**Drive mechanism for a bench-top birth simulator**

**Who and why**
- Midwifery and obstetrics schools need a fetal doll that descends, tips up and turns as in a real birth, the same way each time.
- This project is the bare mechanism. Pelvis, covers, doll and controller are separate projects.

**Movement**
- Measured on the turning axis, 150 mm ahead of the front face of the doll's mount: at least 125 mm forward and 70 mm up.
- Head tips from at least 30° down to at least 45° up.
- At least 70 % of the advance comes in the first half of the tipping.
- Same curve every run, also after a power cut midway.
- Full movement within 25 s.
- Doll turns half a turn each way; half a turn within 10 s.

**Loads**
- 1 kg doll, centre of mass up to 80 mm off its turning axis.
- Trainee's pull: 89 N. Position holds without power.

**Limits**
- 520 mm wide, 450 mm deep, 450 mm high in any position, without cables and doll.
- At most 25 kg, for one person to lift.
- Clean, dry training room.

**Interfaces**
- Doll's holder: 5 mm plate, four M4 screws, 17 mm across by 22 mm along the turning axis, and two 3 mm dowels 12 mm apart across it.
- A 90 mm wide head needs a free way through.
- Bench: M6 threads on 410 x 360 mm.
- Controller supplies 24, 12 and 5 V; 50 W running power for the motors.
- Controller must sense both ends of travel and the doll's zero. Overrun must end safely without software.

**Volume and making**
- 10 a year.
- Our workshop prints, bends sheet, welds, turns and mills; suppliers offer castings, mouldings, gears, extrusions and standard machine parts.

## Design

**What the curve demands**

The doll goes nearly straight at first, then swings up. The simplest answer is a yoke on one fixed hinge. For 125 mm forward, 70 mm up and 75° of tipping, its radius is 143 / (2 sin 37.5°) = 118 mm. At half the tipping the head has then gone 74 mm forward, or 59 % of the advance. The brief asks for 70 %, so the hinge itself must travel.

A slide with a separate tilt motor could do that, but then software holds the curve, and a power cut leaves two axes to bring back into step. I tie slide and tilt together with a linkage and drive both with one motor.

**One linkage, one freedom**

A U-shaped cradle slides on a rail. On each cheek, two parallel links, 80 mm long and 60 mm apart, carry a level coupler. A 70 mm rocker ties the coupler's tail to a fixed cheek. As the links tip, the rockers force the cradle along.

The front links carry the yoke with the doll's hub. From 35° head-down to 50° head-up the cradle slides 97 mm. The point 150 mm ahead of the hub's front face goes 139 mm forward and 79 mm up, with 80 % of the advance in the first half. The links stand at the sides, 240 mm apart inside, so the head passes between them.

**Pushing it, and holding it**

The left rear link is lengthened 70 mm below its pivot into a lever, and a screw pushes a brass nut in its fork. A belt or rack would need a brake or a locking gearbox to hold the pull. A Tr12 x 3 screw has a lead angle of atan(3 / (π x 10.5)) = 5.2° and locks itself above a friction of about 0.09.

- Force: 0.6 N m x 2π x 0.33 / 3 mm gives about 410 N; I rate it at 400 N. Doll, weights, pull and slide friction need an estimated 230 N between the switches.
- Speed: 200 rpm x 3 mm is 10 mm/s, so the 190 mm stroke takes 19 s.
- Buckling: with a root of 8.5 mm and 275 mm between swivel and nut, π²EI/L² is about 6,400 N. The far end needs no bearing.

The nut rises and falls, so the drive swivels on two trunnions, between about 2° and 15°. Two 6902 bearings in its housing keep the thrust off the gearbox's shaft, and a tongue passes only torque.

A trapped hand must come free without power. A handle on the screw's tip would have to drive the worm gearbox backward, and that may lock. So the motor's armature ends in a 4 mm hexagon between its tags, where a hand crank of 30 mm throw drives the gearbox as the motor does. With a gearbox of at most 30 : 1, a millimetre of feed takes at most 30 / 3 = 10 turns. The crank is to come in the box, and a label on the base is to show which way moves the doll forward and which way back; neither is in the model yet.

**A slide that must not wedge**

The linkage pushes high above the rail and well to the left of it; I estimate the worst lever at 281 mm. A plain slide wedges when friction exceeds its block spacing over twice the lever. Two pairs of blocks under the cradle, 56 mm apart, wedge from 56 / 562 = 0.10. Dry polymer liners run at 0.15 to 0.25.

So the carriage plate runs on backward to 170 mm and carries a third pair, 149 mm behind the first. That wedges from 149 / 562 = 0.265. The middle pair has looser liners and leaves the pitching moment to the outer ones. That is 6 % above 0.25 on an estimated lever, so running without oil isn't shown.

**Turning the doll in little room**

The hub turns on two 6201 bearings on a fixed axle. On its back sits a 68-tooth bronze wheel, with a single-start steel worm below it.

- Torque: 0.08 N m x 68 x 0.22 = 1.2 N m, which I rate at 1.1, against 9.81 N x 0.08 m = 0.8 N m for the doll.
- Speed: 280 / 68 rpm is 24.7°/s, so half a turn takes 7.3 s.
- Holding: a lead angle of 4.9° locks the hub without a brake above a friction of about 0.08.

A motor in line with the hub would need its own brake and would lengthen the head. The worm's blocks start 1 mm behind the hub, so the doll's holder turns past them. Both blocks and the axle locate in one hub plate, which fixes the 32 mm centre distance without adjustment.

**Loads in plates and pins**

When the links stand upright, the rocker is 26° from vertical. If one rocker took the whole 400 N, it would carry 400 / sin 26° = 910 N. The side frames take it with 15 mm plate, 88 mm wide, leaning out 28° and braced by gussets. Above its gusset an upright sees 820 x 65 / 3,300 + 400 x 207 / 19,400 = 20 MPa; 6061-T6 yields at about 240.

If something blocks the hub, the feed presses it down with about 400 x 15.6 / 9 = 690 N near 17° head-down, the worst place for the links, since 15.6 mm of feed lowers it 9 mm there. About 103 mm from the pivot, this puts 690 x 103 / 80 = 890 N on the link tops. One side may take nearly all of it, so I design each front pivot pin for 1,000 N.

The lever sees 400 N x 70 mm = 28 N m at its pivot. Through the bearing seats its section modulus is about 1,580 mm³, which gives 18 MPa.

**Ten a year: plate, bar and bought parts**

At this volume no mould or casting pattern pays. Frame, cradle and links are milled from 6061-T6, and most of the frame and cradle share 15 mm stock. Dowels locate the main joints, and M5 screws with sunk heads clamp them.

Pivot pins and worm are turned from quenched and tempered 42CrMo4. Spindle, trunnions and axle are stainless steel. The wheel is hobbed. The two socket brackets are bent from 5052-H32, which takes the bend.

All twelve pivots of the links and rockers use pairs of 608 bearings. The links are 25 mm deep, which leaves 1.5 mm of wall around the 22 mm seats. Rail, blocks, lead screw, motors, switches and connectors are bought.

**Ends, zero and overrun**

A cam under the cradle presses one roller switch at each end. About 5 mm of feed further on stand hard stops: the nut meets a collar on the screw's tip, and the rear blocks meet a bar on the base. A Hall switch in the hub plate sees a magnet in the wheel when the hub's flat is on top.

**Cables that tilt and slide**

One free span for the hub cable would have to take tilt and slide together. I clip it to yoke, cradle and base in turn: a 130 mm loop takes the tilt and a 205 mm loop the slide. The feed encoder's leads are 145 mm long up to their clip, which leaves slack for the swivel.

**Assembly and service**

Rail, stop, switches and sockets go on the base first, then the uprights with their gussets and the post. The drive is built aside and closed in by its shelf and ear. Then come the cradle with its pins, the links, couplers, rockers and fixed cheeks from the inside outward, the yoke and the finished head. The lead screw then goes through the nut and is pinned. The limit switches are set on slotted plates with the cradle at each end. The worm can be greased through a window in its floor.

**Check against the brief**

- Curve: met; 139 mm forward, 79 mm up, 35° down to 50° up, 80 % of the advance in the first half.
- Same curve after a power cut: met by the linkage.
- Half a turn each way: met, with a holder that stays ahead of the worm's blocks.
- Times: 19 s and 7.3 s by calculation; to be tested under load.
- Doll and 89 N pull: an estimated 230 N of 400 N on the feed, 0.8 of 1.1 N m on the hub; to be tested.
- Holding without power: to be tested with fresh grease; a drive that creeps needs a brake.
- Size: met; 469 mm over the outer pivot screws, 403 mm deep, 404 mm high at the rear stop.
- Mass: estimated at 18 to 20 kg, of which the base is 7.3 kg; to be weighed.
- Head's way, holder and bench: met; 240 mm between the links for the 90 mm head, M4 threads on 17 x 22 mm with 3 mm dowel holes 12 mm apart, bench holes on 410 x 360 mm.
- Power: met; 24 x 1.8 + 12 x 0.5 = 49 W for the motors. Starting peaks are higher.
- End and zero sensing: met.
- Safe overrun without software: hard stops at both ends; a stall against them is to be tested. Yet only software or the instructor cuts a stalled motor, as 3.6 A won't blow its 4 A fuse; it needs a thermal cut-out.

**Weak spots**

- The slide wedges from 0.265 and its liners may reach 0.25. The rail must stay clean and dry. Before release the lever must be worked out and the friction measured; without more margin, carriage and rail must grow.
- The feed's 400 N is more than a finger bears, and there is no clutch. Covers and a hold-to-run button are needed before trainees use it, and the covers must leave the crank's way open.
- Freeing a hand by crank is slow: 10 mm of feed takes up to 100 turns, or 50 s at two turns a second. It is to be tested against a jammed hub before release. The stop button must be pressed first, for a starting motor would spin the crank.
- Nothing limits the crank's force. If a 30 : 1 gearbox loses half, 0.6 / (30 x 0.5) = 0.04 N m, or 1.3 N on the handle, already gives the feed's 400 N, and 10 N would give about 3,000 N. Wound the wrong way, that crushes the hand and bends pivot pins. Before release the crank must get a slipping clutch, set to slip before the feed passes its rated 400 N. The model still lacks crank, clutch and label.
- At starting the feed can push 800 N. Against a jammed hub, with the load on one side, that puts 2 x 890 = 1,780 N on a front pivot pin, which yields at about 1,500 N. The pin must get thicker, or the starting current lower.
- The doll must not be twisted by hand against the worm. Whether trainees will do so must be asked of the buyer; if so, the hub needs a slipping clutch.
- The cable loops are untried. The tilt loop has only a few millimetres to spare. Both must first run from stop to stop, and be lengthened if they pull.

design.py (build123d, millimetres) builds the pieces and their assembly, and ends with product, the parts list, where each made piece names the folder of its shop programs. Its other words: bodies: what moves as one, the first standing still; joins: how the copies of a body hold; joints: a tree, each at 0 in the pose drawn; stops: copies that meet at the end of a range; loops: pins that close a linkage; couples: gears, screws, belts and cables; followers: pushed along until they touch; cables: drawn only; order: each copy with the way it comes from, and how far; show: about six seconds of the product at work; carries: the load of its use; yearly: how many are made in a year; spec: the ratings, loads, sizes and flows of such a product; drives: what moves each axis; tools: tool points with their payload. Part 1 of 3:

FILE: design.py
"""Birth simulator mechanism: a lead screw works a six-bar linkage that carries a turning hub along the birth canal."""

import math
from collections import defaultdict
from functools import cache

from build123d import *


# ---------------------------------------------------------------- sizes
PLATE = 15  # stock of the frame and the cradle
LEAN = 28  # uprights and cradle arms, from the vertical
GAP = 2.5  # between links that pass each other
LEAD_IN = 0.4  # at the mouth of every seat
SINK = 5.5  # counterbore of an M5 head
PITCH = {2: 0.4, 2.5: 0.45, 3: 0.5, 4: 0.7, 5: 0.8, 6: 1, 12: 1.75}
CORE = {2: 1.6, 2.5: 2.05, 3: 2.5, 4: 3.3, 5: 4.2}  # tap drills
CLEAR = {2: 2.4, 3: 3.4, 4: 4.5, 5: 5.5, 6: 6.6}
CBORE = {2: 4.5, 3: 6, 4: 8, 5: 10, 6: 10.5}
RUN_OUT = {2: 1, 2.5: 1, 3: 1, 4: 1.5, 5: 1.5}  # thread beyond a screw's tip
CHIP_ROOM = {2: 1, 2.5: 1.5, 3: 1.5, 4: 2, 5: 2}  # drilled beyond the thread
DRILL_POINT = 140
DOWEL_D, DOWEL_L, DOWEL_HOLE = 4, 12, 7.5
TIGHT = 0.02  # seats of bearings and pressed dowels lie so much under size
FLOAT = 0.2  # beside an outer ring, so that no pair of bearings is strained
BEARINGS = {"608": (8, 22, 7, 12.5), "626": (6, 19, 6, 10.2), "6201": (12, 32, 10, 18.4), "6902": (15, 28, 7, 19.2)}  # bore, outside, width, inner ring

# Base
BASE_W, BASE_D = 450, 400
BENCH_HOLES, BENCH_HOLE_D = (410, 360), CLEAR[6]  # for M6 bench screws
SPARE_HOLES = [(193, 40), (193, 178)]  # M5, empty
SMALL_SPARE_HOLES = [(-50, -178.5), (-50, -188)]  # M2.5, empty
TIE_MOUNT_AT, TIE_MOUNT_T = (-57, -152), 3

# Slide: igus drylin W, rail WS-10-40 with pillow blocks WJ200UM-01-10
RAIL_FRONT, RAIL_W, RAIL_WEB, RAIL_ROUND, RAIL_AXIS, RAIL_GROOVE = -199, 40, 5.5, 10, 9, 0.5
RAIL_L, RAIL_HOLES, RAIL_DOWEL_HOLES = 288, (40, 160, 268), (120, 230)  # from its front end
RAIL_DOWEL_SLOT = 5  # the rear dowel stands in a slot, and only sets the rail's direction
PILLOW_IN, PILLOW_OUT, PILLOW_L, PILLOW_LOW, PILLOW_TOP, LINER_D = 10.5, 36.5, 29, 1.5, 18, 12
PILLOW_SCREW_X, PILLOW_SINK = 30, 6.5  # M6
# The linkage pushes the cradle high above the rail and to its left, and a plain slide wedges unless its blocks stand over half that lever apart.
CARRIAGE_L, PILLOW_OVERHANG = 170, 8  # its tail carries the rear pair of blocks, which stand out beyond it
LINER_PLAY, LINER_FLOAT = 0.04, 0.2  # the middle pair floats, and leaves the pitching moment to the outer pairs
STOP_GAP, STOP_T, STOP_H, STOP_SCREW_X, STOP_DOWEL_X = 0.5, 15, 12, 28, 14  # the stop behind the rail's end

# Linkage
LINK_L, LINK_T, LINK_PITCH = 80, 25, 60  # between pivots, thickness, front to rear link
ROCKER_L, COUPLER_L, LEVER_L = 70, 76, 70
PIVOT_Z, ROCKER_Z = 284, 301  # links on the cradle, rockers on the cheeks
TILT, TILT_RANGE = 25, (-50, 35)  # the links' tops lean forward
LINK_X, COUPLER_W, FRONT_LINK_W, REAR_LINK_W = 170, 20, 42, 30
BOSS_W, BOSS_L, BOSS_BLEND, BOSS_SPOT_FACE = 8, 55, 3, 24  # the front link's seat for the yoke arm
FORK_ROOT, PRONG_T, LEVER_PLATE_TOP = 40, 4, 15  # one prong of the lever's fork is a plate
LEVER_HOLES = [(-7, -21), (7, -21), (0, -35)]
PIN_D, PIN_COLLAR, PIN_SPIGOT, PIN_THREAD, SEAT_LIP, SEAT_RELIEF = 8, 12, 4, 12, 1, 18
PIN_FOOT, PIN_FOOT_T, PIN_SHORT = 16, 1.5, 0.6
PIN_WASHER_D, PIN_WASHER_T = 11, 2
SLEEVE_GUIDE = 12.5  # keeps the sleeve between two bearings in line until its pin comes
PIVOT_BEARING = BEARINGS["608"]
REAR_SPAN = 25  # over the bearings of a rear link

# Fixed sides
SIDE_Y, SIDE_W = -100, 88
UPRIGHT_FOOT, UPRIGHT_TOP = 105.5, 204
GUSSET_X, GUSSET_SCREW_Z, GUSSET_FOOT_SCREW_IN = 164.5, (44, 70), 8.5
CHEEK_BOTTOM, CHEEK_KNEE, CHEEK_TOP, CHEEK_TOP_W = 184, 222, 315.5, 33
CHEEK_TOP_R, CHEEK_FOOT_R, CHEEK_CHAMFER = 15, 7, 1.5
CHEEK_SCREW_Z, CHEEK_SCREW_Y = 191.5, (-35, 0, 35)
FOOT_SCREW_X, FOOT_SCREW_Y, FOOT_DOWEL_X, FOOT_DOWEL_Y = 12, (-32, 0, 32), 9.5, (-16, 16)
EDGE_HOLES_Z, CHEEK_HOLE_Z = (55, 160), 207  # M3, empty

# Cradle
CRADLE_W, CARRIAGE_T = 85, 11
CRADLE_ARM_FOOT, CRADLE_ARM_TOP, CRADLE_CHEEK_BOTTOM, CRADLE_SCREW_Z = 94, 194, 175, 182
FLOOR_HOLES, CRADLE_SCREW_X = (53, 40), 11
DOG_X, DOG_W, DOG_T, DOG_PAD, DOG_TIP, DOG_SINK, DOG_SCREW_Y, DOG_DOWEL_Y = -52, 10, 8, (42, 10), 118, 4, (14, 28), (5, 37)
CAM_LAND, CAM_RAMP, CAM_RISE = 8, 6, 3.5  # the dog's foot passes the limit switches' rollers

# Yoke, in the front links' frame: y runs back, z up the link
ARM_SPLAY, ARM_CENTRE, ARM_R, ARM_W, ARM_TOP = 14, (187.5, 163), 216, 35, 53
ARM_HOLE, ARM_HOLE_D = (41, -15.5), 8
ARM_SCREW_Z, ARM_DOWEL_Z = (15, 30), 42
BEAM_Y, BEAM_T, BEAM_TOP, BEAM_W, BEAM_PAD_W, BEAM_PAD_TOP, BEAM_R = 188, 12, -53, 184, 70, -15, 10
BEAM_SCREW_X, BEAM_SCREW_IN, HEAD_HOLES, HEAD_SCREWS_Z = 85.5, 9, (32, 40), -45
HEAD_W, HEAD_H, HEAD_TOP, HEAD_T, HUB_PLATE_T = 96, 100, 9, 20, 10
HEAD_POCKET, HEAD_POCKET_DEPTH, POCKET_R = (74, 74), 12.5, 6  # room for the nuts of axle and home switch
HUB_PLATE_HOLES, NOTCH, NOTCH_R = (83, 86), (13.5, 14.5), 5

# Hub and its worm drive
HUB_Y, HUB_Z, HUB_D, HUB_L, HUB_FLAT = 96, -39, 63, 32, 28
HUB_BEARING, HUB_RECESS = BEARINGS["6201"], 9
HUB_GROOVE_D, HUB_GROOVE_W, HUB_CLIP_T = 33.7, 1.3, 1.2  # DIN 472, 32 x 1.2
HUB_HOLES, HUB_THREAD, HUB_DOWELS, HUB_DOWEL_D, HUB_DOWEL_HOLE = (17, 22), 7, 12, 3, 6  # the doll's holder goes here
AXLE_D, AXLE_NUT_H, AXLE_RELIEF = 18, 10.8, (9.4, 3)
MODULE, WHEEL_TEETH, HELIX, BACKLASH, PRESSURE_ANGLE = 0.8, 68, 4.9, 0.1, 20
WHEEL_W, WHEEL_BOSS_D, WHEEL_BOSS_L, WHEEL_BORE, WHEEL_PCD, WHEEL_GRIP = 8, 50, 9, 27, 40, 8.5
WORM_CENTRES, WORM_L, WORM_SHAFT, WORM_NECK, WORM_NECK_L = 32, 16, 8.5, 7, 9  # a 626 abuts on 8.4 or more
TOMMY_HOLE, TOMMY_AT = 2.4, 23  # holds the worm while its nut is tightened
WORM_BEARING, WORM_ENDS, WORM_RELIEF, WORM_FLOAT = BEARINGS["626"], (-33, 42), (4.5, 2), 0.5
WORM_SLOT = (2.1, 4.5)  # for the motor's tongue, which gives torque and no side load
BLOCK_FRONT, BLOCK_TOP = 129, -57  # both blocks stay behind the hub, so that the doll's holder turns past them
WORM_BLOCK_X, WORM_BLOCK_T, WORM_BLOCK_HOLE, RETAINER_AT = 35, 9, 13, 8.5
MOTOR_BLOCK_X, MOTOR_BLOCK_T, MOTOR_BLOCK_WALL, MOTOR_BLOCK_ROOM, MOTOR_BLOCK_CHAMFER = -36, 12, 3, 16.5, 7
BLOCK_FOOT_W, BLOCK_FOOT_T, BLOCK_DOWEL_PITCH, BLOCK_GRIP = 12, 6.5, 17, 5.5
WORM_FLOOR_Z, WORM_FLOOR_T, WORM_FLOOR_SCREW_Y, WORM_WINDOW, WORM_WINDOW_R = -83, 4, 153, (28, 18), 3.5
HUB_MOTOR_D, HUB_MOTOR_L, HUB_MOTOR_PCD, HUB_MOTOR_BOSS, HUB_MOTOR_SHAFT, HUB_MOTOR_TONGUE = 16, (18, 23, 8), 12, 7, (3, 7), 2
RIBBON_PITCH, PLUG_SIZE, PLUG_PITCH, PLUG_KEY, PLUG_AT, PLUG_TURN = 1.05, (23, 4, 9), 2, (4, 1.2), (11, 130, -128), -32
HOME_D, HOME_L, HOME_GAP, HOME_NUT, HOME_LEAD_HOLE = 5, 25, 1.5, (8, 2.7), 4.5  # a Hall switch in the hub plate
MAGNET_D, MAGNET_T = 5, 2  # in the wheel's back; it faces the home switch when the hub's flat is on top

# Post and screw drive
DRIVE_X, DRIVE_Y, DRIVE_Z, FORK_W = -155, 103, 207, 66
POST_FOOT_W, POST_TOP_W, POST_TOP, POST_R = 97, 50, 225, 20
SCOOP_AT, SCOOP_R = (154, 143.5), 51  # room for the motor's can
POST_GUSSET, POST_GUSSET_SCREW_Z, POST_GUSSET_GRIP = (56, 96.5), 62, 19.5
SHELF_Z, BRACKET_T, SHELF_NARROW, BRACE_Y, BRACE = 155, 10, 26, 89, (58, 99)
BRACE_SCREW_Z, BRACE_TOP_SCREW_OUT, SHELF_DOWEL_Y, EAR_SCREW_Y = (90, 130), 25, 98, (-14, 14)
BUSH_BORE, BUSH_D, BUSH_L, BUSH_FLANGE_D, BUSH_FLANGE_T = 16, 18, 9, 24, 1
HOUSING_D, HOUSING_L, HOUSING_FRONT, HOUSING_LIP, HOUSING_MOUTH, HOUSING_PCD, HOUSING_SINK = 60, 32, 13, 3, 21, 42, 4.5
SPINDLE_BEARING, SLEEVE_BORE, PILOT_L = BEARINGS["6902"], 24, 3
TRUNNION_SEAT, TRUNNION_SPIGOT, TRUNNION_COLLAR, TRUNNION_L, TRUNNION_FLOAT = 28, (12, 6), 20, 9, 0.3
NOSE_D, NOSE_L, SPINDLE_L, TONGUE, SLOT_W = 19, 24, 25, (4, 7), 4.1
SPINDLE_GROOVE_D, SPINDLE_GROOVE_W = 14.3, 1.1  # DIN 471, 15 x 1
SCREW_D, SCREW_LEAD, SCREW_ROOT, SCREW_L, SCREW_JOURNAL, CROSS_PIN = 12, 3, 8.5, 255, (8, 16), (3, 18)  # Tr12 x 3
COLLAR_L, COLLAR_CONE, COLLAR_THREAD = 5, 2, 10  # the stop on the screw's tip; its cone meets the nut's mouth
NUT_L, NUT_H, NUT_D, NUT_PIN_D, NUT_FLOAT, NUT_MOUTH = 24, 28, 34, 12, 0.4, 13
SCREW_FLANK, SCREW_GROOVE_FLOOR, NUT_THREAD, NUT_GROOVE_FLOOR = 15, 0.96, (9, 12.5), 1.1  # ISO 2904
GEARBOX_D, GEARBOX_L, CAP_D, CAP_L = 50, 50, 32, 30
CAN_DROP, CAN_Y, CAN_OFFSET, CAN_D, CAN_FLATS, CAN_FROM, CAN_TO, TAG_PITCH, TAG_EYE = 33, 27, 21, 38, 28, 50, 103, 26, 12
CRANK_FLATS, CRANK_L = 4, 10  # the armature's rear end, where a hand crank winds the feed back without power

# Limit switches, cable clips and sockets
SWITCH_SIZE, SWITCH_BELOW, SWITCH_PITCH, SWITCH_TAGS, SWITCH_TAG_L, PLUNGER_X = (19.8, 10.2, 6.4), 2.9, 9.5, (-8, 0.8, 8), 6.4, -2.5
SWITCH_HINGE, SWITCH_REACH, SWITCH_LIFT, SWITCH_SWING, ROLLER_D, ROLLER_RISE, ROLLER_W = (-8.6, 7.6, 3.2), 16, 12.5, 10.5, 4.8, 3.4, 3.6
ROLLER_PRESSED = (7.1, 14.4)  # on the cam's land, from the switch's holes; each switch is slid in until it clicks, then 0.4 further
SWITCH_PLATE, SWITCH_PLATE_R, SWITCH_SLOT, SWITCH_SLOT_Y = (14, 38, 4), 4, (8, 4), 14.5  # the slots give 2.5 each way
ROLLER_SHORT = 1  # at the end of the stroke it has just switched, so far before the land
P_CLIP_T, P_CLIP_W, P_CLIP_HOLE, P_CLIP_LEG, P_CLIP_END, P_CLIP_GRIP = 1.2, 10, 4.4, 8, 5, 2.6
POST_CLIP_AT, BASE_CLIPS_AT, BEAM_CLIP_AT, ARM_CLIP_AT = (130, 72), ((-108, 34), (-136, 118)), (28, -47), (100, -46)
NECK_CLIP_Y, LINK_CLIP_X, AXIS_CLIPS_Z = 14, 165, 10  # by the tilt axis: on the right yoke arm's front end, on its link's back
CRADLE_CLIPS_AT, CRADLE_CLIP_TURN = ((25, 180), (35, 112)), 65  # y, z on the right cradle arm's inner face; turned backward from its fall
LOOP_CLIP_AT = (114, -12)  # on the base, where the slide's loop ends
ENCODER_LOOP_AT, ENCODER_LOOP_LEAN = (-175, 160, 135), 50  # the belly of the feed encoder's leads, which lean forward there
WASHERS, HUB_CABLE_D = {3: (3.2, 7, 0.5), 4: (4.3, 9, 0.8)}, 5
RIBBON_SOCKET_AT, RIBBON_SOCKET_SIZE, RIBBON_SOCKET_EARS, RIBBON_EAR_T, RIBBON_TAG_L = (-29, -50), (27, 12, 8), 36, 3, 4
SOCKET_AT, HUB_SOCKET_AT = (-150, 165, 37), (72, 50, 37)
SOCKET_HOLE, SOCKET_PINS_D, SOCKET_CUPS, SOCKET_NUT, FEED_POLES, HUB_POLES = 16.2, 7.6, 12, (2, 4), 8, 7  # GX16
BRACKET_W, BRACKET_FOOT, BRACKET_H, BRACKET_R, BRACKET_HOLES, SHEET_T, BEND_R = 40, 26, 38, 6, [(-12, -18), (12, -18)], 3, 3


# ---------------------------------------------------------------- what follows from the sizes
def sin(degrees):
    return math.sin(math.radians(degrees))


def cos(degrees):
    return math.cos(math.radians(degrees))


def tan(degrees):
    return math.tan(math.radians(degrees))


def rocker_angle(tilt):
    return math.degrees(math.acos((PIVOT_Z + LINK_L * cos(tilt) - ROCKER_Z) / ROCKER_L))


def cradle_y(tilt):
    """Where the rockers put the middle of the cradle."""
    return SIDE_Y + ROCKER_L * sin(rocker_angle(tilt)) - COUPLER_L + LINK_L * sin(tilt) + LINK_PITCH / 2


def nut_reach(tilt):
    """From the drive's swivel to the nut: forward and up."""
    return DRIVE_Y - cradle_y(tilt) - LINK_PITCH / 2 - LEVER_L * sin(tilt), PIVOT_Z - LEVER_L * cos(tilt) - DRIVE_Z


def feed(tilt):
    return math.hypot(*nut_reach(tilt)) - math.hypot(*nut_reach(TILT))


def tilt_where(measure, value, low=-60, high=45):
    """The tilt at which a measure of the linkage has that value."""
    while high - low > 1e-6:
        middle = (low + high) / 2
        low, high = (middle, high) if (measure(middle) < value) == (measure(low) < value) else (low, middle)
    return low


def facing(point, way):
    """A place whose z axis points along way."""
    return Plane(origin=point, z_dir=way).location


def grid(x_pitch, y_pitch):
    return [(i * x_pitch / 2, j * y_pitch / 2) for i in (-1, 1) for j in (-1, 1)]


X, Y, Z = Vector(1, 0, 0), Vector(0, 1, 0), Vector(0, 0, 1)
HERE = Location()
HALF_TURN, TURNED_OVER = Rot(0, 0, 180), Rot(180, 0, 0)
ALONG_X, ALONG_Y = Rot(0, 90, 0), Rot(-90, 0, 0)  # lay a turned piece's z axis along x or y
LINK_R = LINK_T / 2
CRADLE_X = LINK_X + GAP  # inner faces, from the middle outward
ROCKER_X = CRADLE_X + COUPLER_W + GAP
CHEEK_X = ROCKER_X + PLATE + GAP
ARM_X = LINK_X - FRONT_LINK_W - BOSS_W
ARM_L, ARM_SPARE = (BEAM_Y - LINK_R) / cos(ARM_SPLAY), 4.5  # between the mitres, and beyond them in the blank
CARRIAGE_Z = PLATE + PILLOW_TOP
FLOOR_Z = CARRIAGE_Z + CARRIAGE_T
CAM_H = FLOOR_Z - DOG_PAD[1] - DOG_T - PLATE - PILLOW_LOW
FLOOR_W = 2 * round(CRADLE_ARM_FOOT + PLATE / cos(LEAN))
HUB_PLATE_Y = BEAM_Y - HEAD_T - HUB_PLATE_T
HEAD_Z = HEAD_TOP - HEAD_H / 2
WHEEL_PITCH_D = MODULE * WHEEL_TEETH / cos(HELIX)
WHEEL_SPIGOT = HUB_L - HUB_RECESS - 2 * HUB_BEARING[2] - FLOAT
WORM_PITCH_D = 2 * WORM_CENTRES - WHEEL_PITCH_D
WORM_LEAD = math.pi * MODULE / cos(HELIX)
WORM_Y, WORM_Z = HUB_Y + HUB_L + WHEEL_BOSS_L + WHEEL_W / 2, HUB_Z - WORM_CENTRES
POST_X, EAR_X = DRIVE_X + FORK_W / 2, DRIVE_X - FORK_W / 2  # the faces toward the drive
PILLOW_Y, CARRIAGE_TAIL = (CRADLE_W - PILLOW_L) / 2, CARRIAGE_L - CRADLE_W / 2
PILLOW_TAIL = CARRIAGE_TAIL + PILLOW_OVERHANG
PILLOW_ROWS = {-PILLOW_Y: "Liner", PILLOW_Y: "Floating liner", PILLOW_TAIL - PILLOW_L / 2: "Liner"}
STOP_Y = RAIL_FRONT + RAIL_L + STOP_GAP
BLOCK_Z = (BLOCK_TOP + WORM_FLOOR_Z) / 2
BLOCK_FEET_X = (WORM_BLOCK_X - WORM_BLOCK_T - BLOCK_FOOT_W / 2, MOTOR_BLOCK_X + MOTOR_BLOCK_T + BLOCK_FOOT_W / 2)

# The frames of the bodies; a left side is the right one turned half round
SIDES = [Pos(0, SIDE_Y, 0), Pos(0, SIDE_Y, 0) * HALF_TURN]
CRADLE = Pos(0, cradle_y(TILT), 0)
CRADLE_SIDES = [CRADLE, CRADLE * HALF_TURN]
YOKE = CRADLE * Pos(0, -LINK_PITCH / 2, PIVOT_Z) * Rot(TILT, 0, 0)
REAR = Pos(0, LINK_PITCH, 0) * YOKE
COUPLER = Pos((YOKE * Pos(0, 0, LINK_L)).position)
ROCKER = Pos(0, SIDE_Y, ROCKER_Z) * Rot(-rocker_angle(TILT), 0, 0)
DRIVE = Pos(DRIVE_X, DRIVE_Y, DRIVE_Z) * Rot(-math.degrees(math.atan2(*nut_reach(TILT)[::-1])), 0, 0)

# The places of the pieces in those frames
UPRIGHT_AT = Pos(UPRIGHT_FOOT, 0, PLATE) * Rot(0, LEAN, 0)
GUSSET_AT = Pos(GUSSET_X, 0, PLATE)
CHEEK_AT = Pos(CHEEK_X, 0, ROCKER_Z)
CARRIAGE_AT, FLOOR_AT = Pos(0, 0, CARRIAGE_Z), Pos(0, 0, FLOOR_Z)
CRADLE_ARM_AT = Pos(CRADLE_ARM_FOOT, 0, FLOOR_Z + PLATE) * Rot(0, LEAN, 0)
CRADLE_CHEEK_AT = Pos(CRADLE_X, 0, PIVOT_Z)
DOG_AT, STOP_AT = Pos(DOG_X, 0, FLOOR_Z), Pos(0, STOP_Y + STOP_T / 2, PLATE)
LINK_AT = Pos(LINK_X, 0, 0)
ARM_AT = Pos(ARM_X, LINK_R, 0) * Rot(0, 0, ARM_SPLAY)
LEFT_ARM_AT = Pos(-ARM_X, LINK_R, 0) * Rot(0, 0, -ARM_SPLAY)
BEAM_AT = Pos(0, BEAM_Y, BEAM_TOP)
HEAD_AT, HUB_PLATE_AT = Pos(0, BEAM_Y - HEAD_T, HEAD_Z), Pos(0, HUB_PLATE_Y, HEAD_Z)
HUB_AT = Pos(0, HUB_Y, HUB_Z) * ALONG_Y
WHEEL_AT = HUB_AT * Pos(0, 0, HUB_L)
AXLE_AT = Pos(0, HUB_PLATE_Y, HUB_Z) * ALONG_Y
WORM_AT = Pos(0, WORM_Y, WORM_Z) * ALONG_X
WORM_BLOCK_AT, MOTOR_BLOCK_AT = Pos(WORM_BLOCK_X, WORM_Y, WORM_Z), Pos(MOTOR_BLOCK_X, WORM_Y, WORM_Z)
WORM_FLOOR_AT = Pos(0, WORM_Y, WORM_FLOOR_Z)
HUB_MOTOR_AT = MOTOR_BLOCK_AT * ALONG_X
MAGNET_AT = WHEEL_AT * Pos(0, WHEEL_PCD / 2, WHEEL_BOSS_L + WHEEL_W)
HOME_AT = MAGNET_AT * Pos(0, 0, HOME_GAP)
HOME_SEAT = facing((HOME_AT.position.X, HUB_PLATE_Y + HUB_PLATE_T, HOME_AT.position.Z), Y)  # on the hub plate's back
RIBBON_SOCKET = Plane(origin=(RIBBON_SOCKET_AT[0], BEAM_Y + BEAM_T, RIBBON_SOCKET_AT[1]), x_dir=Z, z_dir=Y).location  # its tags point along x
POST_AT, POST_GUSSET_AT = Pos(POST_X, DRIVE_Y, PLATE), Pos(POST_X + PLATE, DRIVE_Y, PLATE)
SHELF_AT, BRACE_AT, EAR_AT = Pos(EAR_X, DRIVE_Y, SHELF_Z), Pos(POST_X, BRACE_Y, SHELF_Z), Pos(EAR_X, DRIVE_Y, DRIVE_Z)
HOUSING_AT = Pos(0, -HOUSING_FRONT, 0) * ALONG_Y
SPINDLE_AT = HOUSING_AT * Pos(0, 0, HOUSING_LIP)
SCREW_AT = SPINDLE_AT * Pos(0, 0, -NOSE_L)
COLLAR_AT = SCREW_AT * Pos(0, 0, -SCREW_L) * TURNED_OVER
GEARBOX_AT = Pos(0, HOUSING_L - HOUSING_FRONT, 0)
CAN_AT = Rot(0, 90 + CAN_DROP, 0) * Pos(CAN_OFFSET, CAN_Y, 0)  # in the gear motor, z along the can
BRACKET_AT = Pos(SOCKET_AT[0], SOCKET_AT[1], PLATE)
SOCKET_FRAMES = (HERE, Pos(Vector(HUB_SOCKET_AT) - Vector(SOCKET_AT)))  # the feed's, the hub's
LAND_Y = (DOG_TIP - CAM_RAMP - CAM_LAND, DOG_TIP - CAM_RAMP)
SWITCH_Z = PLATE + SWITCH_PLATE[2]
SWITCHES = [  # the cam comes over each one's hinge; the rear one lies on its other side
    Plane(origin=(DOG_X - DOG_W / 2 - ROLLER_PRESSED[1], cradle_y(tilt) + y + k * (ROLLER_SHORT - ROLLER_PRESSED[0]), z), x_dir=k * Y, z_dir=-k * Z).location
    for tilt, y, k, z in zip(TILT_RANGE, LAND_Y, (-1, 1), (SWITCH_Z, SWITCH_Z + SWITCH_SIZE[2]))
]
SWITCH_PLATES = [Pos(switch.position.X, switch.position.Y, PLATE) for switch in SWITCHES]
UPRIGHT_EDGE_HOLES = [(PLATE / 2, SIDE_W / 2, (z - PLATE + PLATE / 2 * sin(LEAN)) / cos(LEAN)) for z in EDGE_HOLES_Z]
CHEEK_EDGE_HOLE = (PLATE / 2, SIDE_W / 2, CHEEK_HOLE_Z - ROCKER_Z)

# The feed's stops lie about 5 mm beyond its switches: the rear blocks meet the rail stop, the nut meets the collar
COLLAR_REACH = SCREW_L + COLLAR_CONE - SCREW_AT.position.Y + (NUT_MOUTH - SCREW_D - NUT_L) / 2
STOP_TILTS = (tilt_where(feed, COLLAR_REACH - math.hypot(*nut_reach(TILT))), tilt_where(cradle_y, STOP_Y - PILLOW_TAIL))


# ---------------------------------------------------------------- holes; each is cut from the piece being built
DOWN, UP = (Align.CENTER, Align.CENTER, Align.MAX), (Align.CENTER, Align.CENTER, Align.MIN)


def bore(places, d, depth, lead_in=0):
    """Flat-bottomed holes down the z axis of each place."""
    with Locations(*places):
        Cylinder(d / 2, depth, align=DOWN, mode=Mode.SUBTRACT)
        if lead_in:
            Cone(d / 2, d / 2 + lead_in, lead_in, align=DOWN, mode=Mode.SUBTRACT)


def drill(places, d, depth, lead_in=0):
    """Blind holes that end in the drill's point."""
    bore(places, d, depth, lead_in)
    with Locations(*[place * Pos(0, 0, -depth) for place in places]):
        Cone(0, d / 2, d / 2 / tan(DRILL_POINT / 2), align=DOWN, mode=Mode.SUBTRACT)


def tap(places, d, depth):
    bore(places, d, depth)
    drill(places, CORE[d], depth + CHIP_ROOM[d])


class Screws:
    """Like screws: their heads bear at points, face toward way, and clamp grip of the near piece."""

    def __init__(self, d, length, grip, points, way, standard="ISO4762"):
        self.d, self.length, self.grip, self.standard = d, length, grip, standard
        self.seats = [facing(point, way) for point in points]

    def seen_from(self, place, frames=(HERE,)):
        return [place.inverse() * frame * seat for frame in frames for seat in self.seats]

    def clear(self, place=HERE, sink=0, frames=(HERE,), lead_in=0):
        """Their holes in the near piece, which lies at place."""
        seats = self.seen_from(place, frames)
        bore(seats, CLEAR[self.d], self.grip)
        if sink:
            bore([seat * Pos(0, 0, sink) for seat in seats], CBORE[self.d], sink, lead_in)
        if self.standard == "ISO10642":
            with Locations(*seats):
                Cone(self.d / 2, 1.12 * self.d, 0.62 * self.d, align=DOWN, mode=Mode.SUBTRACT)

    def tap(self, place=HERE, through=0, frames=(HERE,)):
        """Their threads in the far piece."""
        mouths = [seat * Pos(0, 0, -self.grip) for seat in self.seen_from(place, frames)]
        if through:
            bore(mouths, self.d, through)
        else:
            tap(mouths, self.d, self.length - self.grip + RUN_OUT[self.d])


class Dowels:
    """Dowels at points of a joint's face: pressed into one piece, they point toward way and slip into the other."""

    def __init__(self, points, way):
        self.seats = [facing(point, way) for point in points]

    def press(self, place=HERE, frames=(HERE,)):
        drill([place.inverse() * frame * seat for frame in frames for seat in self.seats], DOWEL_D - TIGHT, DOWEL_HOLE, LEAD_IN)

    def slip(self, place=HERE, frames=(HERE,)):
        drill([place.inverse() * frame * seat * TURNED_OVER for frame in frames for seat in self.seats], DOWEL_D + TIGHT, DOWEL_HOLE, LEAD_IN)


class Clip:
    """A P-clip with its screw and washer; the bundle of diameter d that it holds runs along the y axis of place."""

    def __init__(self, d, place, body="frame"):
        self.d, self.place, self.body, self.frame = d, place, body, {"frame": HERE, "cradle": CRADLE, "yoke": YOKE}[body]
        grip = P_CLIP_GRIP + WASHERS[4][2]
        self.screw = Screws(4, 10, grip, [(place * Pos(d / 2 + P_CLIP_LEG, 0, grip)).position], Plane(place).z_dir)


def pin_seat(point, way, thickness):
    """The recess for a pivot pin's spigot, and its screw's counterbore in the other face."""
    bore([facing(point, way)], PIN_D, PIN_SPIGOT + 0.3, LEAD_IN)
    bore([facing(point, way)], CLEAR[5], thickness)
    bore([facing(Vector(point) - way * thickness, -way)], CBORE[5], SINK)


def bearing_pair_seat(point, way):
    """Two 608 side by side on a lip."""
    bore([facing(point, way)], PIVOT_BEARING[1] - TIGHT, PLATE - SEAT_LIP, LEAD_IN)
    bore([facing(point, way)], SEAT_RELIEF, PLATE)


def bearing_seats(z, width, span):
    """A 608 from each face of a link, span apart over both; their shoulders are as far apart as their sleeve is long."""
    _, outside, wide, _ = PIVOT_BEARING
    bore([facing((0, 0, z), X)], SLEEVE_GUIDE, width)
    for mouth, depth in ((facing((0, 0, z), X), wide), (facing((-width, 0, z), -X), width - span + wide)):
        bore([mouth], SEAT_RELIEF, depth + SEAT_LIP)
        bore([mouth], outside - TIGHT, depth, LEAD_IN)


def on_upright(z, depth):
    """A point at that depth under the upright's inner face."""
    return (UPRIGHT_AT * Pos(depth, 0, (z - PLATE) / cos(LEAN))).position


GRIP = PLATE - SINK
# On a fixed side
UPRIGHT_SCREWS = Screws(5, 20, GRIP, [(UPRIGHT_FOOT + FOOT_SCREW_X, y, SINK) for y in FOOT_SCREW_Y], -Z)
UPRIGHT_DOWELS = Dowels([(UPRIGHT_FOOT + FOOT_DOWEL_X, y, PLATE) for y in FOOT_DOWEL_Y], Z)
GUSSET_FOOT_SCREW = Screws(5, 20, GRIP, [(GUSSET_X - GUSSET_FOOT_SCREW_IN, 0, SINK)], -Z)
GUSSET_SCREWS = Screws(5, 20, GRIP, [on_upright(z, SINK) for z in GUSSET_SCREW_Z], (-cos(LEAN), 0, sin(LEAN)))
CHEEK_SCREWS = Screws(5, 20, GRIP, [(CHEEK_X + GRIP, y, CHEEK_SCREW_Z) for y in CHEEK_SCREW_Y], X)
CHEEK_DOWELS = Dowels([(CHEEK_X, y, CHEEK_SCREW_Z) for y in FOOT_DOWEL_Y], X)
# On the base
RAIL_SCREWS = Screws(5, 14, RAIL_WEB + 1, [(0, RAIL_FRONT + y, PLATE + RAIL_WEB + 1) for y in RAIL_HOLES], Z)
RAIL_DOWELS = Dowels([(0, RAIL_FRONT + y, PLATE) for y in RAIL_DOWEL_HOLES], Z)
STOP_SCREWS = Screws(5, 16, STOP_H - SINK, [(STOP_AT * Pos(k * STOP_SCREW_X, 0, STOP_H - SINK)).position for k in (-1, 1)], Z)
STOP_DOWELS = Dowels([(STOP_AT * Pos(k * STOP_DOWEL_X, 0, 0)).position for k in (-1, 1)], Z)
TIE_MOUNT_SCREW = Screws(3, 8, TIE_MOUNT_T, [(*TIE_MOUNT_AT, PLATE + TIE_MOUNT_T)], Z, "ISO10642")
SWITCH_SCREWS = Screws(2, 10, SWITCH_SIZE[2], [(0, k * SWITCH_PITCH / 2, SWITCH_PLATE[2] + SWITCH_SIZE[2]) for k in (-1, 1)], Z)  # on a switch's plate
SLOT_GRIP = SWITCH_PLATE[2] + WASHERS[3][2]
SLOT_SCREWS = Screws(3, 10, SLOT_GRIP, [(0, k * SWITCH_SLOT_Y, SLOT_GRIP) for k in (-1, 1)], Z)
POST_CLIP = Clip(5, Plane(origin=(POST_X, *POST_CLIP_AT), x_dir=-Y, z_dir=-X).location)
BASE_CLIPS = [Clip(3, Pos(*at, PLATE) * Rot(0, 0, turn)) for at, turn in zip(BASE_CLIPS_AT, (-90, 180))]
LOOP_CLIP, SOCKET_CLIP = (Clip(HUB_CABLE_D, Pos(x, LOOP_CLIP_AT[1], PLATE)) for x in (LOOP_CLIP_AT[0], HUB_SOCKET_AT[0]))
BRACKET_SCREWS = Screws(4, 10, SHEET_T, [(BRACKET_AT * Pos(x, y, SHEET_T)).position for x, y in BRACKET_HOLES], Z)
POST_FOOT_SCREWS = Screws(5, 20, GRIP, [(POST_X + PLATE / 2, DRIVE_Y + y, SINK) for y in FOOT_SCREW_Y], -Z)
POST_DOWELS = Dowels([(POST_X + PLATE / 2, DRIVE_Y + y, PLATE) for y in FOOT_DOWEL_Y], Z)
POST_GUSSET_FOOT_SCREW = Screws(5, 20, GRIP, [(POST_X + PLATE + POST_GUSSET[0] / 2, DRIVE_Y, SINK)], -Z)
POST_GUSSET_SCREW = Screws(5, 30, POST_GUSSET_GRIP, [(POST_X + PLATE + POST_GUSSET_GRIP, DRIVE_Y, POST_GUSSET_SCREW_Z)], X)
SHELF_MID = SHELF_Z + BRACKET_T / 2
SHELF_SCREW = Screws(5, 20, GRIP, [(POST_X + GRIP, BRACE_Y, SHELF_MID)], X)
SHELF_DOWEL = Dowels([(POST_X, SHELF_DOWEL_Y, SHELF_MID)], -X)
BRACE_SCREWS = Screws(5, 20, GRIP, [(POST_X + GRIP, BRACE_Y, z) for z in BRACE_SCREW_Z], X)
BRACE_TOP_SCREW = Screws(5, 14, BRACKET_T - SINK, [(POST_X - BRACE_TOP_SCREW_OUT, BRACE_Y, SHELF_Z + BRACKET_T - SINK)], Z)
EAR_SCREWS = Screws(5, 20, BRACKET_T, [(EAR_X - BRACKET_T, DRIVE_Y + y, SHELF_MID) for y in EAR_SCREW_Y], -X)
EAR_DOWEL = Dowels([(EAR_X, DRIVE_Y, SHELF_MID)], -X)
# On the cradle
PILLOW_SCREWS = Screws(6, 16, CARRIAGE_T - PILLOW_SINK, [(x, y, FLOOR_Z - PILLOW_SINK) for x in (-PILLOW_SCREW_X, PILLOW_SCREW_X) for y in PILLOW_ROWS], Z)
FLOOR_SCREWS = Screws(5, 20, GRIP, [(x, y, FLOOR_Z + GRIP) for x, y in grid(*FLOOR_HOLES)], Z)
FLOOR_DOWELS = Dowels([(0, y, FLOOR_Z) for y in (-PILLOW_Y, PILLOW_Y)], Z)
CRADLE_ARM_SCREWS = Screws(5, 20, GRIP, [(CRADLE_ARM_FOOT + CRADLE_SCREW_X, y, FLOOR_Z + SINK) for y in FOOT_SCREW_Y], -Z)
CRADLE_ARM_DOWELS = Dowels([(CRADLE_ARM_FOOT + FOOT_DOWEL_X, y, FLOOR_Z + PLATE) for y in FOOT_DOWEL_Y], Z)
CRADLE_CHEEK_SCREWS = Screws(5, 20, GRIP, [(CRADLE_X + GRIP, y, CRADLE_SCREW_Z) for y in CHEEK_SCREW_Y], X)
CRADLE_CHEEK_DOWELS = Dowels([(CRADLE_X, y, CRADLE_SCREW_Z) for y in FOOT_DOWEL_Y], X)
DOG_GRIP = DOG_PAD[1] + DOG_T - DOG_SINK  # the heads are sunk, for the rollers pass under them
DOG_SCREWS = Screws(3, 20, DOG_GRIP, [(DOG_X, y, FLOOR_Z - DOG_GRIP) for y in DOG_SCREW_Y], -Z)
DOG_DOWELS = Dowels([(DOG_X, y, FLOOR_Z) for y in DOG_DOWEL_Y], -Z)
CRADLE_CLIPS = [
    Clip(HUB_CABLE_D, CRADLE_ARM_AT * Plane(origin=(0, y, (z - FLOOR_Z - PLATE) / cos(LEAN)), x_dir=-Y, z_dir=-X).location * Rot(0, 0, -CRADLE_CLIP_TURN), body="cradle")
    for y, z in CRADLE_CLIPS_AT
]
# On the lever and the yoke
LEVER_SCREWS = Screws(4, 12, PRONG_T, [(-REAR_LINK_W, y, z) for y, z in LEVER_HOLES], -X, "ISO10642")
ARM_SCREWS = Screws(5, 30, LINK_T - SINK, [(ARM_X + PLATE / 2, SINK - LINK_R, z) for z in ARM_SCREW_Z], -Y)
ARM_DOWEL = Dowels([(ARM_X + PLATE / 2, LINK_R, ARM_DOWEL_Z)], Y)
BEAM_SCREWS = Screws(5, 16, BEAM_T - SINK, [(BEAM_SCREW_X, BEAM_Y + BEAM_T - SINK, BEAM_TOP - z) for z in (BEAM_SCREW_IN, ARM_W - BEAM_SCREW_IN)], Y)
BEAM_DOWEL = Dowels([(BEAM_SCREW_X, BEAM_Y, BEAM_TOP - ARM_W / 2)], Y)
LINK_ENDS, BEAM_ENDS = (HERE, Pos(-2 * ARM_X - PLATE, 0, 0)), (HERE, Pos(-2 * BEAM_SCREW_X, 0, 0))  # right, left
HEAD_SCREWS = Screws(5, 14, BEAM_T - SINK, [(x, BEAM_Y + BEAM_T - SINK, HEAD_SCREWS_Z + z) for x, z in grid(*HEAD_HOLES)], Y)
HEAD_DOWELS = Dowels([(k * HUB_PLATE_HOLES[0] / 2, BEAM_Y, BEAM_TOP - ARM_W / 2) for k in (-1, 1)], -Y)
HUB_PLATE_SCREWS = Screws(5, 16, HUB_PLATE_T - SINK, [(x, HUB_PLATE_Y + SINK, HEAD_Z + z) for x, z in grid(*HUB_PLATE_HOLES)], -Y)
HUB_PLATE_DOWELS = Dowels([(k * HUB_PLATE_HOLES[0] / 2, BEAM_Y - HEAD_T, HEAD_Z) for k in (-1, 1)], Y)
WHEEL_SCREWS = Screws(4, 16, WHEEL_GRIP, [(WHEEL_AT * Rot(0, 0, 45 + 90 * k) * Pos(WHEEL_PCD / 2, 0, WHEEL_GRIP)).position for k in range(4)], Y)
BLOCK_MIDDLES = (WORM_BLOCK_X - WORM_BLOCK_T / 2, MOTOR_BLOCK_X + MOTOR_BLOCK_T / 2)
BLOCK_SCREWS = [Screws(4, 12, BLOCK_GRIP, [(x, HUB_PLATE_Y + BLOCK_GRIP, BLOCK_Z)], Y) for x in BLOCK_FEET_X]
BLOCK_DOWELS = [Dowels([(x, HUB_PLATE_Y, BLOCK_Z + k * BLOCK_DOWEL_PITCH / 2) for k in (-1, 1)], -Y) for x in BLOCK_FEET_X]
WORM_FLOOR_SCREWS = [Screws(3, 8, WORM_FLOOR_T, [(x, WORM_FLOOR_SCREW_Y, WORM_FLOOR_Z - WORM_FLOOR_T)], -Z, "ISO10642") for x in BLOCK_MIDDLES]
RETAINER_SCREWS = Screws(3, 6, 0.5, [(WORM_BLOCK_X + 0.5, WORM_Y + k * RETAINER_AT, WORM_Z + k * RETAINER_AT) for k in (-1, 1)], X, "ISO7380")
HUB_MOTOR_SCREWS = Screws(2, 8, MOTOR_BLOCK_WALL, [(MOTOR_BLOCK_X + MOTOR_BLOCK_WALL, WORM_Y + k * HUB_MOTOR_PCD / 2, WORM_Z) for k in (-1, 1)], X)
RIBBON_SOCKET_SCREWS = Screws(3, 8, RIBBON_EAR_T, [(RIBBON_SOCKET * Pos(k * RIBBON_SOCKET_EARS / 2, 0, RIBBON_EAR_T)).position for k in (-1, 1)], Y)
BEAM_CLIP = Clip(HUB_CABLE_D, Plane(origin=(BEAM_CLIP_AT[0], BEAM_Y + BEAM_T, BEAM_CLIP_AT[1]), x_dir=-Z, z_dir=Y).location, body="yoke")
ARM_CLIP = Clip(HUB_CABLE_D, ARM_AT * Plane(origin=(PLATE, *ARM_CLIP_AT), x_dir=-Z, z_dir=X).location, body="yoke")
NECK_CLIP = Clip(HUB_CABLE_D, ARM_AT * Plane(origin=(PLATE, NECK_CLIP_Y, AXIS_CLIPS_Z), x_dir=Y, z_dir=X).location, body="yoke")
LINK_CLIP = Clip(HUB_CABLE_D, Plane(origin=(LINK_CLIP_X, LINK_R, AXIS_CLIPS_Z), x_dir=-X, z_dir=Y).location, body="yoke")
# On the drive
GEARBOX_SCREWS = Screws(4, 35, HOUSING_L - HOUSING_SINK, [(Rot(0, 120 * k, 0) * Pos(0, HOUSING_SINK - HOUSING_FRONT, HOUSING_PCD / 2)).position for k in range(3)], -Y)
COLLAR_SCREW = Screws(4, 12, COLLAR_L, [(COLLAR_AT * Pos(0, 0, COLLAR_L)).position], -Y, "ISO10642")


# ---------------------------------------------------------------- frame
def make_base():
    with BuildPart() as base:
        Box(BASE_W, BASE_D, PLATE, align=UP)
        bore([Pos(x, y, PLATE) for x, y in grid(*BENCH_HOLES)], BENCH_HOLE_D, PLATE, LEAD_IN)
        tap([Pos(x, y, PLATE) for x, y in SPARE_HOLES], 5, 10)
        tap([Pos(x, y, PLATE) for x, y in SMALL_SPARE_HOLES], 2.5, 6)
        for screws in (UPRIGHT_SCREWS, GUSSET_FOOT_SCREW):
            screws.clear(sink=SINK, frames=SIDES)
        for screws in (POST_FOOT_SCREWS, POST_GUSSET_FOOT_SCREW):
            screws.clear(sink=SINK)
        for screws in (RAIL_SCREWS, STOP_SCREWS, TIE_MOUNT_SCREW, *[clip.screw for clip in (*BASE_CLIPS, LOOP_CLIP, SOCKET_CLIP)]):
            screws.tap()
        SLOT_SCREWS.tap(frames=SWITCH_PLATES)
        BRACKET_SCREWS.tap(frames=SOCKET_FRAMES)
        UPRIGHT_DOWELS.press(frames=SIDES)
        for dowels in (POST_DOWELS, RAIL_DOWELS, STOP_DOWELS):
            dowels.press()
    return base.part


def leaning_section(place, seat_x, top):
    """A bar that leans out from its foot, with a level top and an upright seat for its cheek."""
    foot_x, _, foot_z = place.position
    outer = foot_x + PLATE / cos(LEAN)
    with BuildSketch(Plane(place.inverse() * Plane.XZ.location)) as section:
        Polygon((foot_x, foot_z), (outer, foot_z), (seat_x, foot_z + (seat_x - outer) / tan(LEAN)), (seat_x, top), (foot_x + (top - foot_z) * tan(LEAN), top), align=None)
    return section.sketch


def make_upright():
    with BuildPart() as upright:
        extrude(leaning_section(UPRIGHT_AT, CHEEK_X, UPRIGHT_TOP), amount=SIDE_W / 2, both=True)
        UPRIGHT_SCREWS.tap(UPRIGHT_AT)
        UPRIGHT_DOWELS.slip(UPRIGHT_AT)
        CHEEK_DOWELS.press(UPRIGHT_AT)
        GUSSET_SCREWS.clear(UPRIGHT_AT, SINK)
        CHEEK_SCREWS.tap(UPRIGHT_AT, through=20)
        tap([facing(hole, Y) for hole in UPRIGHT_EDGE_HOLES], 3, 6)
    return upright.part


def make_gusset():
    width = GUSSET_X - UPRIGHT_FOOT - PLATE / cos(LEAN)
    with BuildPart() as gusset:
        with BuildSketch(Plane.XZ):
            Polygon((-width, 0), (0, 0), (0, width / tan(LEAN)), align=None)
        extrude(amount=PLATE / 2, both=True)
        GUSSET_SCREWS.tap(GUSSET_AT)
        GUSSET_FOOT_SCREW.tap(GUSSET_AT)
    return gusset.part


def make_cheek():
    half = [(SIDE_W / 2, CHEEK_BOTTOM - ROCKER_Z), (SIDE_W / 2, CHEEK_KNEE - ROCKER_Z), (CHEEK_TOP_W / 2, CHEEK_TOP - ROCKER_Z)]
    with BuildPart() as cheek:
        with BuildSketch(Plane.YZ) as outline:
            Polygon(*half, *[(-y, z) for y, z in reversed(half)], align=None)
            fillet(outline.vertices().group_by(Axis.Y)[-1], CHEEK_TOP_R)
            fillet(outline.vertices().group_by(Axis.Y)[0], CHEEK_FOOT_R)
        extrude(amount=PLATE)
        chamfer(cheek.faces().sort_by(Axis.X)[-1].edges(), CHEEK_CHAMFER)
        bearing_pair_seat((PLATE, 0, 0), X)
        CHEEK_SCREWS.clear(CHEEK_AT, SINK)
        CHEEK_DOWELS.slip(CHEEK_AT)
        tap([facing(CHEEK_EDGE_HOLE, Y)], 3, 6)
    return cheek.part


def make_post():
    height = POST_TOP - PLATE
    with BuildPart() as post:
        with BuildSketch(Plane.YZ) as outline:
            Polygon((-POST_FOOT_W / 2, 0), (POST_FOOT_W / 2, 0), (POST_TOP_W / 2, height), (-POST_TOP_W / 2, height), align=None)
            fillet(outline.vertices().group_by(Axis.Y)[-1], POST_R)
            with Locations((SCOOP_AT[0] - DRIVE_Y, SCOOP_AT[1] - PLATE)):
                Circle(SCOOP_R, mode=Mode.SUBTRACT)
        extrude(amount=PLATE)
        bore([facing((0, 0, DRIVE_Z - PLATE), -X)], BUSH_D, PLATE, LEAD_IN)
        SHELF_SCREW.clear(POST_AT, SINK)
        BRACE_SCREWS.clear(POST_AT, SINK)
        POST_GUSSET_SCREW.tap(POST_AT, through=PLATE)
        POST_FOOT_SCREWS.tap(POST_AT)
        POST_CLIP.screw.tap(POST_AT)
        POST_DOWELS.slip(POST_AT)
        SHELF_DOWEL.press(POST_AT)
    return post.part


def make_post_gusset():
    with BuildPart() as gusset:
        with BuildSketch(Plane.XZ):
            Polygon((0, 0), (POST_GUSSET[0], 0), (0, POST_GUSSET[1]), align=None)
        extrude(amount=PLATE / 2, both=True)
        POST_GUSSET_SCREW.clear(POST_GUSSET_AT, PLATE)
        POST_GUSSET_FOOT_SCREW.tap(POST_GUSSET_AT)
    return gusset.part


def make_shelf():
    half = POST_TOP_W / 2
    with BuildPart() as shelf:
        with BuildSketch():
            Polygon((0, -half), (FORK_W, -half), (FORK_W, SHELF_NARROW - half), (0, half), align=None)
        extrude(amount=BRACKET_T)
        BRACE_TOP_SCREW.clear(SHELF_AT, SINK)
        SHELF_SCREW.tap(SHELF_AT)
        EAR_SCREWS.tap(SHELF_AT)
        SHELF_DOWEL.slip(SHELF_AT)
        EAR_DOWEL.press(SHELF_AT)
    return shelf.part


def make_brace():
    with BuildPart() as brace:
        with BuildSketch(Plane.XZ):
            Polygon((0, 0), (-BRACE[0], 0), (0, -BRACE[1]), align=None)
        extrude(amount=BRACKET_T / 2, both=True)
        BRACE_SCREWS.tap(BRACE_AT)
        BRACE_TOP_SCREW.tap(BRACE_AT)
    return brace.part


def make_ear():
    with BuildPart() as ear:
        with BuildSketch(Plane.YZ) as outline:
            with Locations((0, POST_TOP - DRIVE_Z)):
                Rectangle(POST_TOP_W, POST_TOP - SHELF_Z, align=(Align.CENTER, Align.MAX))
            fillet(outline.vertices().group_by(Axis.Y)[-1], POST_R)
        extrude(amount=-BRACKET_T)
        bore([facing((0, 0, 0), X)], BUSH_D, BRACKET_T, LEAD_IN)
        EAR_SCREWS.clear(EAR_AT)
        EAR_DOWEL.slip(EAR_AT)
    return ear.part

def make_socket_bracket():
    with BuildPart() as bracket:
        with BuildSketch(Plane.YZ) as section:
            Polygon((-BRACKET_FOOT, 0), (SHEET_T, 0), (SHEET_T, BRACKET_H), (0, BRACKET_H), (0, SHEET_T), (-BRACKET_FOOT, SHEET_T), align=None)
            fillet(section.vertices().sort_by_distance((0, SHEET_T, 0))[0], BEND_R)
            fillet(section.vertices().sort_by_distance((SHEET_T, 0, 0))[0], BEND_R + SHEET_T)
        extrude(amount=BRACKET_W / 2, both=True)
        fillet(bracket.edges().filter_by(Axis.Y).group_by(Axis.Z)[-1], BRACKET_R)
        bore([facing((0, SHEET_T, SOCKET_AT[2] - PLATE), Y)], SOCKET_HOLE, SHEET_T)
        BRACKET_SCREWS.clear(BRACKET_AT)
    return bracket.part


def make_rail_stop():
    with BuildPart() as stop:
        Box(2 * PILLOW_OUT, STOP_T, STOP_H, align=UP)
        STOP_SCREWS.clear(STOP_AT, SINK)
        STOP_DOWELS.slip(STOP_AT)
    return stop.part


def make_switch_plate():
    """It slides across the rail, so that its switch can be set against the cam."""
    wide, long, thick = SWITCH_PLATE
    with BuildPart() as plate:
        with BuildSketch():
            RectangleRounded(wide, long, SWITCH_PLATE_R)
            with Locations((0, -SWITCH_SLOT_Y), (0, SWITCH_SLOT_Y)):
                SlotOverall(*SWITCH_SLOT, mode=Mode.SUBTRACT)
        extrude(amount=thick)
        SWITCH_SCREWS.tap(through=thick)
    return plate.part


# ---------------------------------------------------------------- cradle
def make_carriage_plate():
    with BuildPart() as plate:
        with Locations((0, CARRIAGE_TAIL, 0)):
            Box(2 * PILLOW_OUT, CARRIAGE_L, CARRIAGE_T, align=(Align.CENTER, Align.MAX, Align.MIN))
        PILLOW_SCREWS.clear(CARRIAGE_AT, PILLOW_SINK)
        FLOOR_SCREWS.tap(CARRIAGE_AT, through=CARRIAGE_T)
        FLOOR_DOWELS.press(CARRIAGE_AT)
    return plate.part


def make_cradle_floor():
    with BuildPart() as floor:
        Box(FLOOR_W, CRADLE_W, PLATE, align=UP)
        FLOOR_SCREWS.clear(FLOOR_AT, SINK, lead_in=LEAD_IN)
        CRADLE_ARM_SCREWS.clear(FLOOR_AT, SINK, (HERE, HALF_TURN))
        CRADLE_ARM_DOWELS.press(FLOOR_AT, (HERE, HALF_TURN))
        FLOOR_DOWELS.slip(FLOOR_AT)
        DOG_SCREWS.tap(FLOOR_AT)
        DOG_DOWELS.press(FLOOR_AT)
    return floor.part


def make_cradle_arm():
    with BuildPart() as arm:
        extrude(leaning_section(CRADLE_ARM_AT, CRADLE_X, CRADLE_ARM_TOP), amount=CRADLE_W / 2, both=True)
        CRADLE_ARM_SCREWS.tap(CRADLE_ARM_AT)
        CRADLE_ARM_DOWELS.slip(CRADLE_ARM_AT)
        CRADLE_CHEEK_DOWELS.press(CRADLE_ARM_AT)
        CRADLE_CHEEK_SCREWS.tap(CRADLE_ARM_AT, through=20)
    return arm.part


def make_right_cradle_arm():
    with BuildPart() as arm:
        add(make_cradle_arm())
        for clip in CRADLE_CLIPS:
            clip.screw.tap(CRADLE_ARM_AT)
    return arm.part


def make_cradle_cheek():
    with BuildPart() as cheek:
        with BuildSketch(Plane.YZ) as outline:
            with Locations((0, LINK_R)):
                Rectangle(CRADLE_W, PIVOT_Z + LINK_R - CRADLE_CHEEK_BOTTOM, align=(Align.CENTER, Align.MAX))
            fillet(outline.vertices().group_by(Axis.Y)[-1], LINK_R)
        extrude(amount=PLATE)
        for y in (-LINK_PITCH / 2, LINK_PITCH / 2):
            pin_seat((0, y, 0), -X, PLATE)
        CRADLE_CHEEK_SCREWS.clear(CRADLE_CHEEK_AT, SINK)
        CRADLE_CHEEK_DOWELS.slip(CRADLE_CHEEK_AT)
    return cheek.part


def make_switch_dog():
    half, heel = DOG_W / 2, LAND_Y[0] - CAM_RAMP
    with BuildPart() as dog:
        Box(DOG_W, *DOG_PAD, align=(Align.CENTER, Align.MIN, Align.MAX))
        with Locations((0, 0, -DOG_PAD[1])):
            Box(DOG_W, DOG_TIP, DOG_T, align=(Align.CENTER, Align.MIN, Align.MAX))
        with BuildSketch(Plane.XY.offset(-DOG_PAD[1] - DOG_T)):
            Polygon((half, heel), (half, DOG_TIP), (CAM_RISE - half, DOG_TIP), (-half, LAND_Y[1]), (-half, LAND_Y[0]), (CAM_RISE - half, heel), align=None)
        extrude(amount=-CAM_H)
        DOG_SCREWS.clear(DOG_AT, DOG_SINK)
        DOG_DOWELS.slip(DOG_AT)
    return dog.part


# ---------------------------------------------------------------- links
def link_outline(low, high, x=0):
    """A link's round-ended side, between two centres on its z axis."""
    with BuildSketch(Plane.YZ.offset(x)) as outline:
        with Locations((0, (low + high) / 2)):
            SlotCenterToCenter(high - low, LINK_T, rotation=90)
    return outline.sketch


@cache
def front_link():
    with BuildPart() as link:
        extrude(link_outline(0, LINK_L), amount=-FRONT_LINK_W)
        extrude(link_outline(0, BOSS_L, -FRONT_LINK_W), amount=-BOSS_W)
        with BuildSketch(Plane.XZ):  # the blend at the boss's root
            with Locations((-FRONT_LINK_W - BOSS_BLEND, BOSS_L + LINK_R + BOSS_BLEND)):
                Rectangle(BOSS_BLEND, BOSS_BLEND, align=(Align.MIN, Align.MAX))
                Circle(BOSS_BLEND, mode=Mode.SUBTRACT)
        revolve(axis=Axis((0, 0, BOSS_L), X))
        extrude(link_outline(0, LINK_L), amount=-FRONT_LINK_W - BOSS_W, mode=Mode.INTERSECT)
        bore([facing((-FRONT_LINK_W - BOSS_W, 0, LINK_L), -X)], BOSS_SPOT_FACE, BOSS_W)
        bearing_seats(0, FRONT_LINK_W + BOSS_W, FRONT_LINK_W)
        bearing_seats(LINK_L, FRONT_LINK_W, FRONT_LINK_W)
        ARM_SCREWS.clear(LINK_AT, SINK)
        ARM_DOWEL.press(LINK_AT)
    return link.part


def make_right_front_link():
    with BuildPart() as link:
        add(front_link())
        LINK_CLIP.screw.tap(LINK_AT)
    return link.part


def make_left_front_link():
    return mirror(front_link(), Plane.YZ)


def make_rear_link():
    with BuildPart() as link:
        extrude(link_outline(0, LINK_L), amount=-REAR_LINK_W)
        for z in (0, LINK_L):
            bearing_seats(z, REAR_LINK_W, REAR_SPAN)
    return link.part


def make_drive_lever():
    with BuildPart() as lever:
        extrude(link_outline(-LEVER_L, LINK_L), amount=-REAR_LINK_W)
        for depth, top in ((PRONG_T, LEVER_PLATE_TOP), (REAR_LINK_W - PRONG_T, FORK_ROOT)):  # the plate's seat, the fork
            with Locations((-REAR_LINK_W, 0, -top)):
                Box(2 * depth, LINK_T, LEVER_L, align=DOWN, mode=Mode.SUBTRACT)
        for z in (0, LINK_L):
            bearing_seats(z, REAR_LINK_W, REAR_SPAN)
        bore([facing((-PRONG_T, 0, -LEVER_L), -X)], NUT_PIN_D, PRONG_T, LEAD_IN)
        LEVER_SCREWS.tap()
    return lever.part


def make_lever_plate():
    with BuildPart() as plate:
        extrude(link_outline(-LEVER_L, 0, -REAR_LINK_W), amount=PRONG_T)
        split(bisect_by=Plane.XY.offset(-LEVER_PLATE_TOP), keep=Keep.BOTTOM)
        bore([facing((PRONG_T - REAR_LINK_W, 0, -LEVER_L), X)], NUT_PIN_D, PRONG_T, LEAD_IN)
        LEVER_SCREWS.clear()
    return plate.part


def make_coupler():
    with BuildPart() as coupler:
        with BuildSketch(Plane.YZ):
            with Locations((COUPLER_L / 2, 0)):
                SlotCenterToCenter(COUPLER_L, LINK_T)
        extrude(amount=COUPLER_W)
        for y in (0, LINK_PITCH):
            pin_seat((0, y, 0), -X, COUPLER_W)
        pin_seat((COUPLER_W, COUPLER_L, 0), X, COUPLER_W)
    return coupler.part


def make_rocker():
    with BuildPart() as rocker:
        extrude(link_outline(0, ROCKER_L), amount=PLATE)
        pin_seat((PLATE, 0, 0), X, PLATE)
        bearing_pair_seat((PLATE, 0, ROCKER_L), X)
    return rocker.part


def half_section(outside, inside=()):
    """What a turned piece is revolved from; both lists are (diameter, z), rising."""
    inside = inside or [(0, outside[0][1]), (0, outside[-1][1])]
    with BuildSketch(Plane.XZ) as section:
        Polygon(*[(d / 2, z) for d, z in [*outside, *reversed(inside)]], align=None)
    return section.sketch


def start(d, z, size=LEAD_IN):
    """The chamfered low end of a round; a negative size opens a bore."""
    return [(d - 2 * size, z), (d, z + abs(size))]


def end(d, z, size=LEAD_IN):
    return [(d, z - abs(size)), (d - 2 * size, z)]


PINS = {"Long pin": (GAP, FRONT_LINK_W), "Middle pin": (GAP, REAR_SPAN), "Short pin": (GAP + SEAT_LIP, PLATE - SEAT_LIP)}  # collar, span of its bearings
